We build ball screw feed axes for small machine tools, and sell spares to machine builders and repair shops.
We need a flanged ball screw nut for our 32 mm screw, sold without the screw.

1. Screw: rolled, right-hand, four starts, 32 mm lead, 32 mm outside and 28.3 mm at the root. Its grooves suit 4.762 mm balls on a 33.25 mm circle, at 45° contact and with 0.02 mm clearance on each flank. The screw's plain end is 25 mm in diameter and 95 mm long.
2. Bracket: 58 H7 bore, with four M8 threads on a 74 mm circle, 30° either side of horizontal. Whatever lies behind the mounting face must pass through that bore.
3. Room: 105 mm wide, not counting the grease fitting, and 75 mm high at the bracket. The nut in service may be 80 mm long at most, because its length comes off the stroke.
4. Duty: 5 kN thrust in either direction, slide speed up to 1 m/s, and 5,000 km of travel.
5. A slide that hits its end stop puts 25 kN on the nut. It must survive without damage.
6. Axial play of up to 0.15 mm is acceptable.
7. The axis has bellows, but fine chips and coolant mist get past them. The nut must keep chips out and hold its grease. It is greased in place, from a line with an M6 x 1 fitting at one side.
8. The nut must arrive filled and ready. A fitter must be able to put it on the screw with ordinary hand tools and without handling loose balls.
9. Volume is 3,000 a year. Works cost should be no more than 75 euros.
10. The maker is a precision engineering works. It grinds round and flat surfaces but cannot grind a helix, and it assembles by hand.

---

**What the duty asks of the balls**

1. At 1 m/s the screw turns at 1 / 0.032 = 31 turns a second, or 1,875 rpm. The 5,000 km of travel is 156 million turns. The balls carry all the thrust, so their number decides the life.

2. All four grooves carry balls. I estimate a dynamic capacity of 33 kN, still to be tested. That gives (33 / 5)³ = 287 million turns, or 9,200 km. Capacity rises with about the 0.86 power of the number of circuits, so three circuits would give about 26 kN and 4,400 km, which is too little.

**Getting the balls back inside a 58 mm bore**

3. Each ball returns to its own race through a lengthwise bore in the body wall, with a cap at each end to turn it round. There are two alternatives:
   - A deflector that lifts balls over one land drops them into the next start, 8 mm along. Their own groove is 32 mm along.
   - Outside tubes would need four pockets, each over 7 mm wide, cut through the ground barrel, plus four tubes and their clamps.

4. The wall has just enough room. Measured as radii, the race bottoms at 19.07 mm, the 5.2 mm return bore runs from 20.9 to 26.1 mm, and the barrel ends at 28.99 mm. That leaves 1.8 mm of steel inside the bore and 2.9 mm outside, or 2.6 mm at the grinding relief.

5. A ball leaves its race along the tangent and meets the 47 mm return circle 45° further on. With a straight return bore, each circuit is therefore a whole number of turns less a quarter:
   - 2.75 turns need an 88 mm race, which is over the length limit.
   - 0.75 turn leaves about 39% of the bearing balls, and the life falls below 1,000 km.
   - 1.75 turns need 56 mm, so I choose them.

6. The races run on under the caps through a steel nose, 44 mm in diameter and 6 mm high. If they stopped at the shoulders, 49 mm apart, only 1.53 turns would fit. The nose also centres the cap and guides the balls on the inside of the bend.

7. Over its last 1.7 mm along the axis each race opens by 0.04 mm, so a ball takes up its load gradually. Between these run-ins 148 balls bear fully. At 5 kN each carries 5,000 / (148 × sin 45° × cos 17°) = 50 N, and at 25 kN it carries 250 N.

**Hard races without a helical grinder**

8. A carburised and quenched body distorts, and its races would then need grinding. I use nitriding steel 31CrMoV9 instead. It is quenched and tempered first, the races are cut, and nitriding at a lower temperature moves them little. Lapping finishes them.

9. One unpreloaded nut is enough. With 0.02 mm clearance at each of four contacts, axial play is 4 × 0.02 / (sin 45° × cos 17°) = 0.12 mm. A preloaded pair would nearly double the length.

**A flange that fits under the slide**

10. The flange is 92 mm across. A full circle would not fit 75 mm of height, so two flats bring it to 68 mm.

11. It is 13 mm thick. In a crash each bolt takes 6.25 kN, 8.3 mm from the barrel's relief. On a strip only 16 mm wide that is 6,250 × 8.3 / (16 × 13² / 6) = 115 MPa, which is low for this steel, as it yields at about 800 MPa. The thickness also leaves 2.9 mm beside the M6 grease port.

12. The cap screws and races are turned 12° from the flange's long axis. In line with the port, a cap screw's hole would break into the grease passage.

**Turning the balls round, and keeping chips out**

13. The end caps are moulded acetal. Milling four curved channels into each of 6,000 caps a year would strain the cost target. Reversing the screw swaps entry and exit, so one moulding serves both ends. Tongues of 2.2 mm radius reach into the screw's grooves and lift out slow balls.

14. A felt wiper rides on the screw at each end. A round hole would leave four open grooves, so four lobes fill them. A moulded seal plate squeezes the 2 mm felt to 1.7 mm, and its keys hold the lobes in line with the grooves.

**Delivering a nut full of loose balls**

15. A plain 28 mm aluminium arbor fills the bore. It is 0.49 mm under the circle inside the balls and 0.3 mm under the screw's root. A threaded dummy screw would hold the balls too, but would need a four-start thread. The arbor's 25.2 × 98 mm bore slips over the screw's end.

16. A wire clip at each end stops the arbor sliding out. It pulls off sideways and leaves the arbor's bore clear.

**Making**

- Nut body: drop forged, because a 92 mm bar 61 mm long weighs 3.2 kg and the whole packed nut weighs 1.08 kg. It is then tempered, turned, milled, nitrided, ground and lapped. The barrel has a wheel relief at the flange.
- End cap and seal plate: injection moulded, with 1° draft on their rims and no undercuts. The channels open toward the body.
- Wiper: cut from felt strip in one stroke of a steel-rule die.
- Arbor: bright bar that keeps its drawn outside, bored and faced, with the clip seats milled.
- Clip: bent from 2.2 mm spring wire and blackened.
- Bought: 228 balls of one size class, and eight M2.5 × 14 pan head screws.

**Assembly**

1. Wash the body, gauge the races and choose the ball class.
2. Stick greased balls in the rear slots. Fit the rear cap, wiper, seal plate and four screws.
3. Stand the nut on that end and insert the arbor.
4. Feed greased balls into the races and return bores, and lay the last in the front slots.
5. Fit the front cap, wiper, seal plate and screws.
6. Run the nut on a master screw, then wind it back on to the arbor.
7. Push on both clips, oil and bag.

**Check against the brief**

1. Screw: met. Races, 33.25 mm ball circle and 32 mm lead match, and the arbor's 25.2 × 98 mm bore takes the 25 × 95 mm plain end.
2. Bracket: met. The barrel is 57.98 mm, the cap 57 mm and the seal plate 56.4 mm. The bolt holes are 9 mm, on the 74 mm circle at 30°.
3. Room: met, at 92 mm wide (limit 105), 68 mm high (75) and 71.6 mm long (80).
4. Duty: to be tested. The life is an estimate, and ball flow at 1,875 rpm needs a run.
5. 25 kN: flange stress is low; the races are to be tested, once the contact pressure at 250 N a ball is worked out for the nitrided case.
6. Play: met at 0.12 mm of the 0.15 mm allowed, on a screw with the stated clearance.
7. Chips and grease: the M6 port is met, the wiping and the hold on grease to be tested. Felt is not liquid-tight; if coolant gets through, the wiper must become a rubber lip.
8. Fitting: the fits are met; winding on to the screw is to be tested. If the arbor is pulled out first, the balls fall out, so it needs a warning tag, which isn't in the model yet.
9. Cost: not costed; the sum against 75 euros is due before release. The forging, the shared cap moulding, the die-cut felt and the stock-diameter arbor serve it.
10. Maker's limits: met. No helix is ground.

Weak spots that stay open:
- At worst tolerance I estimate 4.82 mm clear for a 4.762 mm ball at the pick-up. The tolerances of cap, pegs and races must be summed before tooling.
- The same screws hold cap and seal plate, so wipers are changed one end at a time, with that end up.
- Wear can only be taken up with larger balls.
- The nut does not lock itself. A vertical axis needs a brake; the buyer must be asked if there are any.
- Only 0.5 mm of aluminium remains under the rear clip's seats. If a trial clip dents it, the seats must be shallower.

design.py (build123d, millimetres) builds the pieces and their assembly, and ends with product, the parts list, where each made piece names the folder of its shop programs. Its other words: bodies: what moves as one, the first standing still; joins: how the copies of a body hold; joints: a tree, each at 0 in the pose drawn; after: joints that move first; holds_by: the pair that keeps a setting, or hand, or load; loose: taken away before the rest moves; flexible: thin and springy; order: each copy with the way it comes from, and how far; show: about six seconds of the product at work; stands: false if it is held, hung or bolted down; mounted: what a wall, door or bench holds; comes_out: pulls right out; bends: pressed aside as the other moves; part_of: the larger machine; carries: the load of its use; yearly: how many are made in a year; spec: the ratings, loads, sizes and flows of such a product.

FILE: design.py
"""Flanged end-cap ball screw nut, 32 x 32, on its shipping arbor."""

from math import acos, asin, atan, cos, degrees, pi, radians, sin, tan

from build123d import *
from build123d.topology import SkipClean


# Races, for a rolled right-hand screw 32 x 32 with a root of 28.3
lead = 32
starts = 4
ball_d = 4.762  # 3/16 inch
ball_circle = 33.25
ball_gap = 0.095  # between neighbours; a circuit has a little over one ball of free length
bore_d = 34
arch_r = 0.54 * ball_d  # each flank of the gothic arch
contact_angle = 45
flank_play = 0.02  # 0.12 of axial play on the screw
run_in = 1.7  # along the axis before each pick-up, where a race opens out and the balls take up their load
run_in_taper = 0.025  # of the radius, for each mm along the axis

# Ball return
return_d = 5.2
return_circle = 47
return_at = 45  # degrees from a cap screw
tangent_run = 2  # straight on from the pick-up, so that a ball lifts off the screw's flank before it turns
lift_r = 15  # levels the path over the screw's crest
bend_r = 5.5  # down into the return bore

# Nut body
body_len = 49  # between the shoulders on which the caps sit
nose_d = 44  # carries the races on under each cap, and centres it
nose_h = 6
nose_root_r = 0.5
barrel_d = 57.98  # 58 g6 (ISO 286), for the bracket's bore
boss_h = 1.5
flange_d = 92
flange_t = 13
flange_flats = 68
flange_corner_r = 2
flange_chamfer = 0.7
edge_break = 0.3
relief_w = 2.5  # DIN 509 E, run-out for the grinding wheel
relief_depth = 0.3
relief_r = 0.6
relief_angle = 15
bolt_d = 9  # ISO 273 clearance for M8
bolt_circle = 74
bolt_angle = 30
bolt_csk_d = 10.2
port_d = 6  # M6 x 1 for a DIN 71412 grease nipple
port_thread = 8
port_drill_d = 5
port_drill_depth = 14
grease_d = 2.1

# Cap screws, ISO 7045, and the pegs that time the caps to the races
clocking = -12  # screws and races against the flange's long axis
screw_count = 4
screw_circle = 50.5
screw_d = 2.5
screw_head_d, screw_head_h, screw_rim_h = 5, 2.1, 0.9
recess_d, recess_w, recess_depth = 2.9, 0.6, 1.4
screw_len = 14
screw_clear_d = 2.7
screw_thread = 6
screw_drill_d = 2.05
screw_drill_depth = 8
peg_hole_d = 3
peg_hole_depth = 4
peg_d = 2.9
peg_h = 2.5
peg_at = 68  # degrees from a cap screw
drill_point = 140

# End cap
cap_d = 57
cap_t = 7.8
mould_draft = 1
mould_r = 0.4
cap_wall = 2
pocket_w = 3.2
pocket_spans = (10, 26), (57, 80)  # degrees from a cap screw
cap_bore_d = 32.6  # 0.3 clear of the screw's lands
crown_d = 44.8  # roofs the channels, and is the wiper's seat
crown_h = 0.9
nose_play = 0.05  # a side
nose_gap = 0.2  # over the nose and over the crown
channel_leg = 5
tongue_r = 2.2  # 0.25 clear of the screw's groove
tongue_from = 22  # degrees past the pick-up
tongue_rake = 35  # its tip sweeps back from the roof
tongue_bevel = 20  # the ramp on which a slow ball lands
tongue_bevel_at = 5.8  # from the pick-up along the channel
lead_in_angle = 30  # tapers the tongues' backs for the screw's end

# Seal plate and wiper
plate_d = 56.4
plate_t = 1.2
step_d = 45
step_h = 2.3
step_draft = 5
step_root_r = 0.25
plate_bore_d = 35
slit_w = 0.6
slit_at = 217  # degrees from a cap screw
wiper_d = 41
wiper_bore_d = 31.7  # presses 0.15 on the screw's four lands
lobe_tip_d = 28  # four lobes fill its grooves, press 0.15 on their roots, and centre the arbor
lobe_r = 10
wiper_t = 2
wiper_room = 0.2
wiper_squeeze = 0.3
key_d = 3  # one behind each lobe keeps the wiper timed to the screw

# Arbor
arbor_d = 28  # 0.3 under the screw's root
arbor_len = 102
arbor_front = 17.5  # beyond the flange
arbor_chamfer = 0.5
arbor_bore_d = 25.2  # slips over a screw end of 25 x 95
arbor_bore_depth = 98
seat_w = 2.3  # a square-walled groove under each jaw of a clip
seat_depth = 0.9
seat_end_r = 6

# Clip
wire_d = 2.2
clip_pinch = 0.04  # each jaw into its seat
clip_loop_r = 7.3
clip_loop_x = 20
clip_bend_r = 4.5
clip_grip_to = 116  # degrees from the loop; the throat passes the seats without setting the wire
clip_splay = 54
clip_leg = 9
clip_angle = 12
clip_front = 2.4  # from the arbor's ends
clip_rear = 13
clip_travel = 60

ball_r = ball_circle / 2
pitch = lead / starts
lead_angle = degrees(atan(lead / (pi * ball_circle)))
arch_offset = arch_r - ball_d / 2 - flank_play
end_z = body_len / 2
nose_z = end_z + nose_h
flange_front = end_z - boss_h
flange_back = flange_front - flange_t
relief_from = flange_back - relief_w
relief_to = relief_from + relief_depth / tan(radians(relief_angle))
race_at = clocking + return_at  # where a race passes the middle of the body
grease_z = 2.5 * pitch - lead * race_at / 360  # on the land between two races

# A ball leaves its race along the tangent, which meets the return bore `swing` degrees further on.
swing = degrees(acos(ball_circle / return_circle))
race_turns = 2 - 2 * swing / 360
pickup_at = return_at - swing
pickup_z = race_turns * lead / 2
pickup_h = pickup_z - end_z
full_z = pickup_z - run_in
tangent_reach = ball_r * tan(radians(swing))
pickup_plane = Plane(Rot(Z=pickup_at) * Plane.YZ.offset(ball_r).location)

seat_z = cap_t + crown_h
wiper_gap = wiper_t - wiper_squeeze
groove_at = pickup_at + 360 * (seat_z + wiper_gap / 2 - pickup_h) / lead  # where a groove of the screw passes through a wiper

clip_grip_r = arbor_d / 2 - seat_depth + wire_d / 2 - clip_pinch
clip_grip_from = degrees(asin((clip_loop_r + clip_bend_r) / (clip_grip_r + clip_bend_r)))
clip_neck = clip_loop_x - (clip_grip_r + clip_bend_r) * cos(radians(clip_grip_from))
seat_path_r = arbor_d / 2 - seat_depth + seat_end_r

# The body's two shoulders; the rear one takes the same wiper, seal plate and screws as the front
ends = [Rot(Z=clocking) * Rot(X=flip) * Pos(Z=end_z) for flip in (0, 180)]
screw_places = PolarLocations(screw_circle / 2, screw_count).local_locations
peg_places = PolarLocations(screw_circle / 2, 2, peg_at).local_locations
return_places = PolarLocations(return_circle / 2, starts, return_at).local_locations
bolt_places = [Pos(Vector(bolt_circle / 2, 0).rotate(Axis.Z, half + side * bolt_angle)) for half in (0, 180) for side in (-1, 1)]


def race_path(z, angle, turn, taper=0):
    """The balls' helix from the height z at that angle, on through `turn` degrees."""
    return Pos(Z=z) * Rot(Z=angle) * Helix(lead, lead * turn / 360, ball_r, cone_angle=degrees(atan(taper)))


def turning_path(z):
    """From a pick-up at the height z, out along the tangent, level over the screw's crest and down into the return bore."""
    with BuildLine() as path:
        run = PolarLine((0, z), tangent_run, lead_angle)
        lift = JernArc(run @ 1, run % 1, lift_r, -lead_angle)
        level = Line(lift @ 1, (tangent_reach - bend_r, (lift @ 1).Y))
        JernArc(level @ 1, level % 1, bend_r, -90)
    return pickup_plane * path.wire()


def return_path():
    """From a front pick-up, through the return bore, to a rear pick-up."""
    first = turning_path(pickup_z)
    last = first.rotate(Axis((0, 0, 0), Vector(1, 0).rotate(Axis.Z, return_at)), 180)
    return Wire([*first.edges(), Line(first @ 1, last @ 1).edge(), *last.edges()])


def across(path, upright=False):
    """Plane at the start of a path with x outward: square to the path, or upright through the nut's axis."""
    start = path @ 0
    return Plane(start, x_dir=(start.X, start.Y, 0), z_dir=(start.Y, -start.X, 0) if upright else path % 0)


def drilled(d, depth, point=drill_point):
    """A blind hole down from z = 0, with the tool's point."""
    with BuildPart() as hole:
        with BuildSketch(Plane.XZ):
            Polygon((0, 0), (0, -depth - d / 2 / tan(radians(point / 2))), (d / 2, -depth), (d / 2, 0), align=None)
        revolve(axis=Axis.Z)
    return hole.part


def race_groove(turn, taper=0):
    """A length of the gothic-arch groove."""
    out, side = arch_offset * cos(radians(contact_angle)), arch_offset * sin(radians(contact_angle))
    with BuildPart() as groove:
        with BuildSketch(across(race_path(0, 0, turn))):
            with Locations((-out, side)):
                Circle(arch_r)
            with Locations((-out, -side)):
                Circle(arch_r, mode=Mode.INTERSECT)
        sweep(path=race_path(0, 0, turn, taper), is_frenet=True)
    return groove.part


def return_way():
    """Two bends and the bore between; its round ends lead the balls into the races."""
    path = return_path()
    with BuildPart() as way:
        with BuildSketch(across(path)):
            Circle(return_d / 2)
        sweep(path=path)
        with Locations(path @ 0, path @ 1):
            Sphere(return_d / 2)
    return way.part


def nose_slot():
    """Opens a bend toward the cap; the steel under it stays as the balls' inner guide."""
    path = pickup_plane.to_local_coords(turning_path(pickup_h))
    with BuildPart() as slot:
        with BuildSketch(pickup_plane):
            with BuildLine():
                add(path)
                Polyline(path @ 1, (tangent_reach, pitch), (0, pitch), path @ 0)
            make_face()
        extrude(amount=return_d / 2, both=True)
        with BuildSketch(Plane.XY.offset(pickup_h)), PolarLocations(ball_r, 1, pickup_at):
            Circle(return_d / 2)
        extrude(amount=pitch - pickup_h)
        with BuildSketch(), Locations(return_places[0]):
            Circle(return_d / 2)
        extrude(amount=pitch)
    return slot.part


def flange_outline():
    with BuildSketch() as outline:
        Circle(flange_d / 2)
        Rectangle(2 * flange_d, flange_flats, mode=Mode.INTERSECT)
        fillet(outline.edges().filter_by(GeomType.LINE).vertices(), flange_corner_r)
    return outline.sketch


def make_nut_body():
    # The races are turned, nitrided and lapped, not carburised and ground, since the grinder follows no helix
    lengths = 6
    length = 2 * full_z / lengths
    groove, eased = race_groove(360 * length / lead), race_groove(360 * run_in / lead, run_in_taper)
    way, slot = return_way(), nose_slot()
    screw_hole = drilled(screw_drill_d, screw_drill_depth) + drilled(screw_d, screw_thread, 90)
    port = drilled(port_drill_d, port_drill_depth) + drilled(port_d, port_thread, 90)
    peg_hole = drilled(peg_hole_d, peg_hole_depth)
    r, neck, nose_r = barrel_d / 2, barrel_d / 2 - relief_depth, nose_d / 2
    with BuildPart() as body:
        with BuildSketch(Plane.XY.offset(flange_back)):
            add(flange_outline())
        extrude(amount=flange_t)
        chamfer(body.edges().filter_by(Plane.XY), flange_chamfer)
        with BuildSketch(Plane.XZ) as barrel:
            Polygon((0, -nose_z), (nose_r, -nose_z), (nose_r, -end_z), (r, -end_z), (r, relief_from), (neck, relief_to), (neck, flange_back),
                    (r + relief_r, flange_back), (r, flange_front), (r, end_z), (nose_r, end_z), (nose_r, nose_z), (0, nose_z), align=None)
            fillet(barrel.vertices().sort_by_distance((neck, flange_back))[0], relief_r)
            fillet([barrel.vertices().sort_by_distance((nose_r, z))[0] for z in (end_z, -end_z)], nose_root_r)
            chamfer([barrel.vertices().sort_by_distance((x, way * z))[0] for x, z in ((r, end_z), (nose_r, nose_z)) for way in (1, -1)], edge_break)
        revolve(axis=Axis.Z)
        Hole(bore_d / 2)
        with Locations(Pos(Z=flange_front), Pos(Z=flange_back) * Rot(X=180)), Locations(*bolt_places):
            CounterSinkHole(bolt_d / 2, bolt_csk_d / 2, flange_t, counter_sink_angle=90)
        with Locations(*ends):
            with Locations(*screw_places):
                add(screw_hole, mode=Mode.SUBTRACT)
            with Locations(*peg_places):
                add(peg_hole, mode=Mode.SUBTRACT)
        with Locations(Pos(flange_d / 2, 0, grease_z) * Rot(Y=90)):
            add(port, mode=Mode.SUBTRACT)
            Hole(grease_d / 2, flange_d / 2 - ball_r)
        for z in (k * length - full_z for k in range(lengths)):
            with Locations((0, 0, z)), PolarLocations(0, starts, race_at + 360 * z / lead):
                add(groove, mode=Mode.SUBTRACT)
        for before, stretch in ((run_in, eased), (0, groove)):
            with Locations(*ends), Locations((0, 0, pickup_h - before)), PolarLocations(0, starts, pickup_at - 360 * before / lead):
                add(stretch, mode=Mode.SUBTRACT)
        with PolarLocations(0, starts, clocking):
            add(way, mode=Mode.SUBTRACT)
        with Locations(*ends), PolarLocations(0, starts):
            add(slot, mode=Mode.SUBTRACT)
    return body.part


def channel_section():
    """An arch on two legs, open toward the body."""
    r = return_d / 2
    mouth = r + channel_leg * tan(radians(mould_draft))
    with BuildSketch() as section:
        with BuildLine():
            ThreePointArc((r, 0), (0, -r), (-r, 0))
            Polyline((-r, 0), (-mouth, channel_leg), (mouth, channel_leg), (r, 0))
        make_face()
    return section.sketch


def cap_channel():
    """The roof and outer wall of one bend."""
    path = turning_path(pickup_h)
    with BuildPart() as channel:
        with BuildSketch(across(path)):
            add(channel_section())
        sweep(path=path)
    return channel.part


def tongue_path(turn_from):
    """The screw's groove, from so many degrees past a pick-up until it has left the cap."""
    return race_path(pickup_h + lead * turn_from / 360, pickup_at + turn_from, 360 / starts - turn_from)


def cap_tongue():
    """A thread that lies in the screw's groove: its bevelled tip lifts the balls out, and its tapered back starts the screw."""
    path, channel = tongue_path(tongue_from / 2), turning_path(pickup_h)
    at = tongue_bevel_at / channel.length
    with BuildPart() as tongue:
        with BuildSketch(across(path, upright=True)):
            Circle(tongue_r)
        sweep(path=path, is_frenet=True)
        split(bisect_by=across(tongue_path(tongue_from), upright=True).rotated((tongue_rake, 0, 0)), keep=Keep.BOTTOM)
        with BuildSketch(Plane(channel @ at, x_dir=pickup_plane.z_dir, z_dir=channel % at)):
            add(channel_section())
        extrude(amount=-tongue_r * 2, taper=-tongue_bevel, mode=Mode.SUBTRACT)
        split(bisect_by=Plane.XY.offset(seat_z), keep=Keep.BOTTOM)
    return tongue.part


def cap_pocket(start, end):
    """Cored from the outer face, between a screw and a channel."""
    with BuildPart() as pocket:
        with BuildSketch(Plane.XY.offset(cap_t)):
            SlotArc(CenterArc((0, 0), screw_circle / 2, start, end - start), pocket_w)
        extrude(amount=cap_wall - cap_t)
        draft(pocket.faces().filter_by(Plane.XY, reverse=True), Plane.XY.offset(cap_t), -mould_draft)
        fillet(pocket.edges().group_by(Axis.Z)[0], mould_r)
    return pocket.part


def make_end_cap():
    channel, tongue, pockets = cap_channel(), cap_tongue(), [cap_pocket(*span) for span in pocket_spans]
    slope, recess_r, recess_h = tan(radians(mould_draft)), nose_d / 2 + nose_play, nose_h + nose_gap
    rim, mouth = (cap_d / 2 - slope * cap_t, cap_t), (recess_r + slope * recess_h / 2, 0)
    with BuildPart() as cap:
        with BuildSketch(Plane.XZ) as section:
            Polygon(mouth, (cap_d / 2, 0), rim, (crown_d / 2, cap_t), (wiper_d / 2, seat_z), (cap_bore_d / 2, seat_z),
                    (cap_bore_d / 2, recess_h), (recess_r, recess_h), align=None)
            fillet(section.vertices().sort_by_distance(rim)[0], mould_r)
            chamfer(section.vertices().sort_by_distance(mouth)[0], nose_root_r)
        revolve(axis=Axis.Z)
        with PolarLocations(0, starts):
            add(pockets, mode=Mode.SUBTRACT)
            add(tongue)
            add(channel, mode=Mode.SUBTRACT)
        with Locations((0, 0, seat_z)):
            CounterSinkHole(arbor_d / 2, cap_bore_d / 2 + edge_break, counter_sink_angle=180 - 2 * lead_in_angle)
        with Locations(*screw_places):
            Hole(screw_clear_d / 2)
        with BuildSketch():
            with Locations(*peg_places):
                Circle(peg_d / 2)
        extrude(amount=-peg_h)
        chamfer(cap.edges().group_by(Axis.Z)[0], edge_break)
    return cap.part


def make_seal_plate():
    slope, top, pocket_r, pocket_h = tan(radians(mould_draft)), plate_t + step_h, wiper_d / 2 + wiper_room, crown_h + wiper_gap
    rim, root, step = (plate_d / 2 - slope * plate_t, plate_t), (step_d / 2, plate_t), (step_d / 2 - tan(radians(step_draft)) * step_h, top)
    with BuildPart() as plate:
        with BuildSketch(Plane.XZ) as section:
            Polygon((crown_d / 2 + wiper_room, 0), (plate_d / 2, 0), rim, root, step, (plate_bore_d / 2, top), (plate_bore_d / 2, pocket_h),
                    (pocket_r - slope * wiper_gap, pocket_h), (pocket_r, crown_h), align=None)
            for corner, radius in ((rim, mould_r), (step, mould_r), (root, step_root_r)):
                fillet(section.vertices().sort_by_distance(corner)[0], radius)
        revolve(axis=Axis.Z)
        with BuildSketch(Plane.XY.offset(pocket_h)), PolarLocations(wiper_d / 2, starts, groove_at):
            Circle(key_d / 2 - wiper_room)
        extrude(amount=nose_gap - wiper_gap)
        with Locations(*screw_places):
            Hole(screw_clear_d / 2)
    return plate.part


def make_wiper():
    with BuildSketch() as hole:
        Circle(wiper_bore_d / 2)
        with PolarLocations(lobe_tip_d / 2 + lobe_r, starts, groove_at):
            Circle(lobe_r, mode=Mode.SUBTRACT)
    with BuildPart() as wiper:
        with BuildSketch():
            Circle(wiper_d / 2)
            add(hole.sketch, mode=Mode.SUBTRACT)
            Rectangle(wiper_d, slit_w, rotation=slit_at, align=(Align.MIN, Align.CENTER), mode=Mode.SUBTRACT)
            with PolarLocations(wiper_d / 2, starts, groove_at):
                Circle(key_d / 2, mode=Mode.SUBTRACT)
        extrude(amount=wiper_t)
    return wiper.part


def make_arbor():
    with BuildPart() as arbor:
        Cylinder(arbor_d / 2, arbor_len, align=(Align.CENTER, Align.CENTER, Align.MAX))
        chamfer(arbor.edges().filter_by(GeomType.CIRCLE), arbor_chamfer)
        CounterSinkHole(arbor_bore_d / 2, arbor_bore_d / 2 + edge_break, arbor_bore_depth, counter_sink_angle=90)
        with BuildSketch(Plane.XY.offset(-clip_rear), Plane.XY.offset(clip_front - arbor_len)):
            Circle(arbor_d)
            Circle(arbor_d / 2, mode=Mode.SUBTRACT)
            SlotArc(CenterArc((0, 0), seat_path_r, clip_grip_from, clip_grip_to - clip_grip_from), 2 * seat_end_r)
            mirror(about=Plane.XZ)
        with SkipClean():  # the band under each clip stays a face of its own
            extrude(amount=seat_w / 2, both=True, clean=False, mode=Mode.SUBTRACT)
    return arbor.part


def clip_path():
    with BuildLine() as path:
        loop = CenterArc((clip_loop_x, 0), clip_loop_r, 0, 90)
        neck = PolarLine(loop @ 1, clip_neck, 180)
        shoulder = JernArc(neck @ 1, neck % 1, clip_bend_r, clip_grip_from - 90)
        jaw = JernArc(shoulder @ 1, shoulder % 1, clip_grip_r, clip_grip_to - clip_grip_from)
        throat = JernArc(jaw @ 1, jaw % 1, clip_bend_r, -clip_splay)
        PolarLine(throat @ 1, clip_leg, direction=throat % 1)
        mirror(about=Plane.XZ)
    return path.wire()


def make_clip():
    path = clip_path()
    with BuildPart() as clip:
        with BuildSketch(Plane(path @ 0, z_dir=path % 0)):
            Circle(wire_d / 2)
        sweep(path=path)
    return clip.part


def make_ball():
    with BuildPart() as ball:
        Sphere(ball_d / 2)
    return ball.part


def make_screw():
    r, head_r = screw_d / 2, screw_head_d / 2
    with BuildPart() as screw:
        with BuildSketch(Plane.XZ):
            with BuildLine():
                Polyline((0, screw_head_h), (0, -screw_len), (r, -screw_len), (r, 0), (head_r, 0), (head_r, screw_rim_h))
                TangentArc((0, screw_head_h), (head_r, screw_rim_h), tangent=(1, 0))
            make_face()
        revolve(axis=Axis.Z)
        with BuildSketch(Plane.XY.offset(screw_head_h)):
            Rectangle(recess_d, recess_w)
            Rectangle(recess_w, recess_d)
        extrude(amount=-recess_depth, mode=Mode.SUBTRACT)
    return screw.part


def ball_centres():
    """One race and its return, filled ball after ball."""
    track = Wire([race_path(-pickup_z, pickup_at - 360 * race_turns, 360 * race_turns).edge(), *return_path().edges()])
    spacing, length = ball_d + ball_gap, track.length
    centres, run = [track @ 0], 0
    while run + spacing + ball_d < length:
        run += spacing
        while (short := spacing - (track @ (run / length) - centres[-1]).length) > 0.001:
            run += short
        centres.append(track @ (run / length))
    return centres


axis_z = flange_flats / 2
arbor_rear = arbor_len - arbor_front
nut = Location((0, flange_front, axis_z), (90, 0, 0))  # lies on a flat, the flange's face at y = 0
centres = ball_centres()

if __name__ == "__main__":
    body, cap, plate, wiper = make_nut_body(), make_end_cap(), make_seal_plate(), make_wiper()
    arbor, clip, ball, screw = make_arbor(), make_clip(), make_ball(), make_screw()
    assembly = Compound(children=[
        nut * body,  # Nut body-1
        *[nut * end * cap for end in ends],  # End cap
        *[nut * end * Pos(Z=seat_z) * wiper for end in ends],  # Wiper
        *[nut * end * Pos(Z=cap_t) * plate for end in ends],  # Seal plate
        *[nut * end * Pos(Z=cap_t + plate_t) * place * screw for end in ends for place in screw_places],  # Screw
        Location((0, arbor_rear, axis_z), (-90, 0, -clip_angle)) * arbor,  # Arbor-1
        Location((0, clip_front - arbor_front, axis_z), (90, 0, clip_angle)) * clip,  # Clip-1
        Location((0, arbor_rear - clip_rear, axis_z), (90, 0, clip_angle)) * clip,  # Clip-2
        *[nut * start * Pos(centre) * ball for start in PolarLocations(0, starts, clocking) for centre in centres],  # Ball
    ])

front, rear, on_axis = [0, -1, 0], [0, 1, 0], [0, 0, axis_z]
to_loop = [cos(radians(clip_angle)), 0, sin(radians(clip_angle))]
show_turns = 2


def ball_steps():
    """Greased balls go in one for each start at a time, the deepest first: the steps under the rear cap, the others, and the balls that bear."""
    under_cap, others, bearing = [], [], []
    for k, centre in sorted(enumerate(centres, 1), key=lambda numbered: numbered[1].Z):
        step = {"put": [f"Ball-{k + n * len(centres)}" for n in range(starts)], "from": front, "travel": nose_z + ball_d - centre.Z}
        circle = round(2 * Vector(centre.X, centre.Y).length, 2)
        if circle == ball_circle:
            others.append({**step, "lead": lead, "at": on_axis})
            bearing += step["put"] if abs(centre.Z) < full_z else []
        elif circle < return_circle and centre.Z < 0:
            under_cap.insert(0, {**step, "from": rear, "travel": 2 * ball_d})
        else:
            others.append(step)
    return under_cap, others, bearing


def end_steps(k, way):
    screws = [f"Screw-{(k - 1) * screw_count + n + 1}" for n in range(screw_count)]
    return [{"put": put, "from": way, "travel": body_len} for put in ([f"End cap-{k}"], [f"Wiper-{k}"], [f"Seal plate-{k}"], screws)]


rear_balls, other_balls, loaded_balls = ball_steps()

product = {
    "name": "Flanged ball screw nut 32 x 32 on its shipping arbor",
    "yearly": 3000,
    "part_of": "ball screw feed axis",
    "stands": False,
    "mounted": ["Nut body-1"],
    "pieces": {
        "Nut body": {"folder": "nut_body", "material": "nitriding steel 31CrMoV9", "finish": "steel"},
        "End cap": {"folder": "end_cap", "material": "acetal (POM)", "finish": "black plastic"},
        "Seal plate": {"folder": "seal_plate", "material": "acetal (POM)", "finish": "black plastic"},
        "Wiper": {"folder": "wiper", "material": "felt", "finish": "#55522c felt"},
        "Arbor": {"folder": "arbor", "material": "aluminium 6061-T6", "finish": "aluminium"},
        "Clip": {"folder": "clip", "material": "spring steel", "finish": "blackened steel", "flexible": True},
        "Ball": {"bought": f"BALL {ball_d}"},
        "Screw": {"bought": f"ISO7045 M{screw_d}x{screw_len}"},
    },
    "bodies": {"nut": ["Nut body-1"], "arbor": ["Arbor-1", "Clip-1"], "rear clip": ["Clip-2"]},
    "joins": [
        ["Clip-1", "Arbor-1", "clamp"],
        *[[f"Screw-{n + 1}", "Nut body-1", "glue"] for n in range(len(ends) * screw_count)],  # 0.15 N m and low-strength threadlocker
    ],
    "joints": [
        # The plain arbor is free in the balls; on the end of the machine's screw it rides out by one lead a turn
        {"name": "feed", "type": "turn-slide", "on": "nut", "moves": "arbor", "at": on_axis, "axis": front,
         "range": [0, arbor_len], "comes_out": True, "after": {"unclip": clip_travel}},
        # The rear clip is pulled off the arbor sideways, by its loop; it then stays behind, and so is listed on the nut
        {"name": "unclip", "type": "slide", "on": "nut", "moves": "rear clip", "at": [0, arbor_rear - clip_rear, axis_z], "axis": to_loop,
         "range": [0, clip_travel], "loose": True, "holds_by": ["Clip-2", "Arbor-1"]},
    ],
    "bends": [["Clip-2", "Arbor-1"]],
    "order": [
        {"put": ["Nut body-1"]},
        *rear_balls,
        *end_steps(2, rear),
        {"put": ["Arbor-1"], "from": front, "travel": arbor_len},
        *other_balls,
        *end_steps(1, front),
        {"put": ["Clip-1", "Clip-2"], "from": to_loop, "travel": clip_travel},
    ],
    "show": [
        {"move": {"unclip": clip_travel}, "seconds": 0.8},
        {"move": {"feed.turn": 360 * show_turns, "feed.slide": lead * show_turns}, "seconds": 2.2, "steady": True},
        {"move": {"feed.turn": 0, "feed.slide": 0}, "seconds": 2.2, "steady": True},
        {"move": {"unclip": 0}, "seconds": 0.8},
    ],
    # The dynamic rating; with 4 x 1.65 turns at full load between the run-ins, ISO 3408-5 gives 33 kN for lapped races
    "carries": [{"on": loaded_balls, "newtons": 31300, "way": rear}],
    "spec": {
        "size": [flange_d, arbor_len, flange_flats],
        "grams": 1080,  # with arbor and clips
        "mates": [["Nut body-1", "spigot 58 g6", [0, flange_t, axis_z], rear], ["Nut body-1", f"ball screw 32 x {lead}", on_axis, rear],
                  ["Nut body-1", f"PCD {bolt_circle}"], ["Nut body-1", f"M{port_d}"]],
        "flows": [{"of": "grease", "in": [flange_d / 2 - 1, flange_front - grease_z, axis_z],
                   "out": [(bore_d + arbor_d) / 4, flange_front - grease_z, axis_z], "bore": 2}],
    },
}
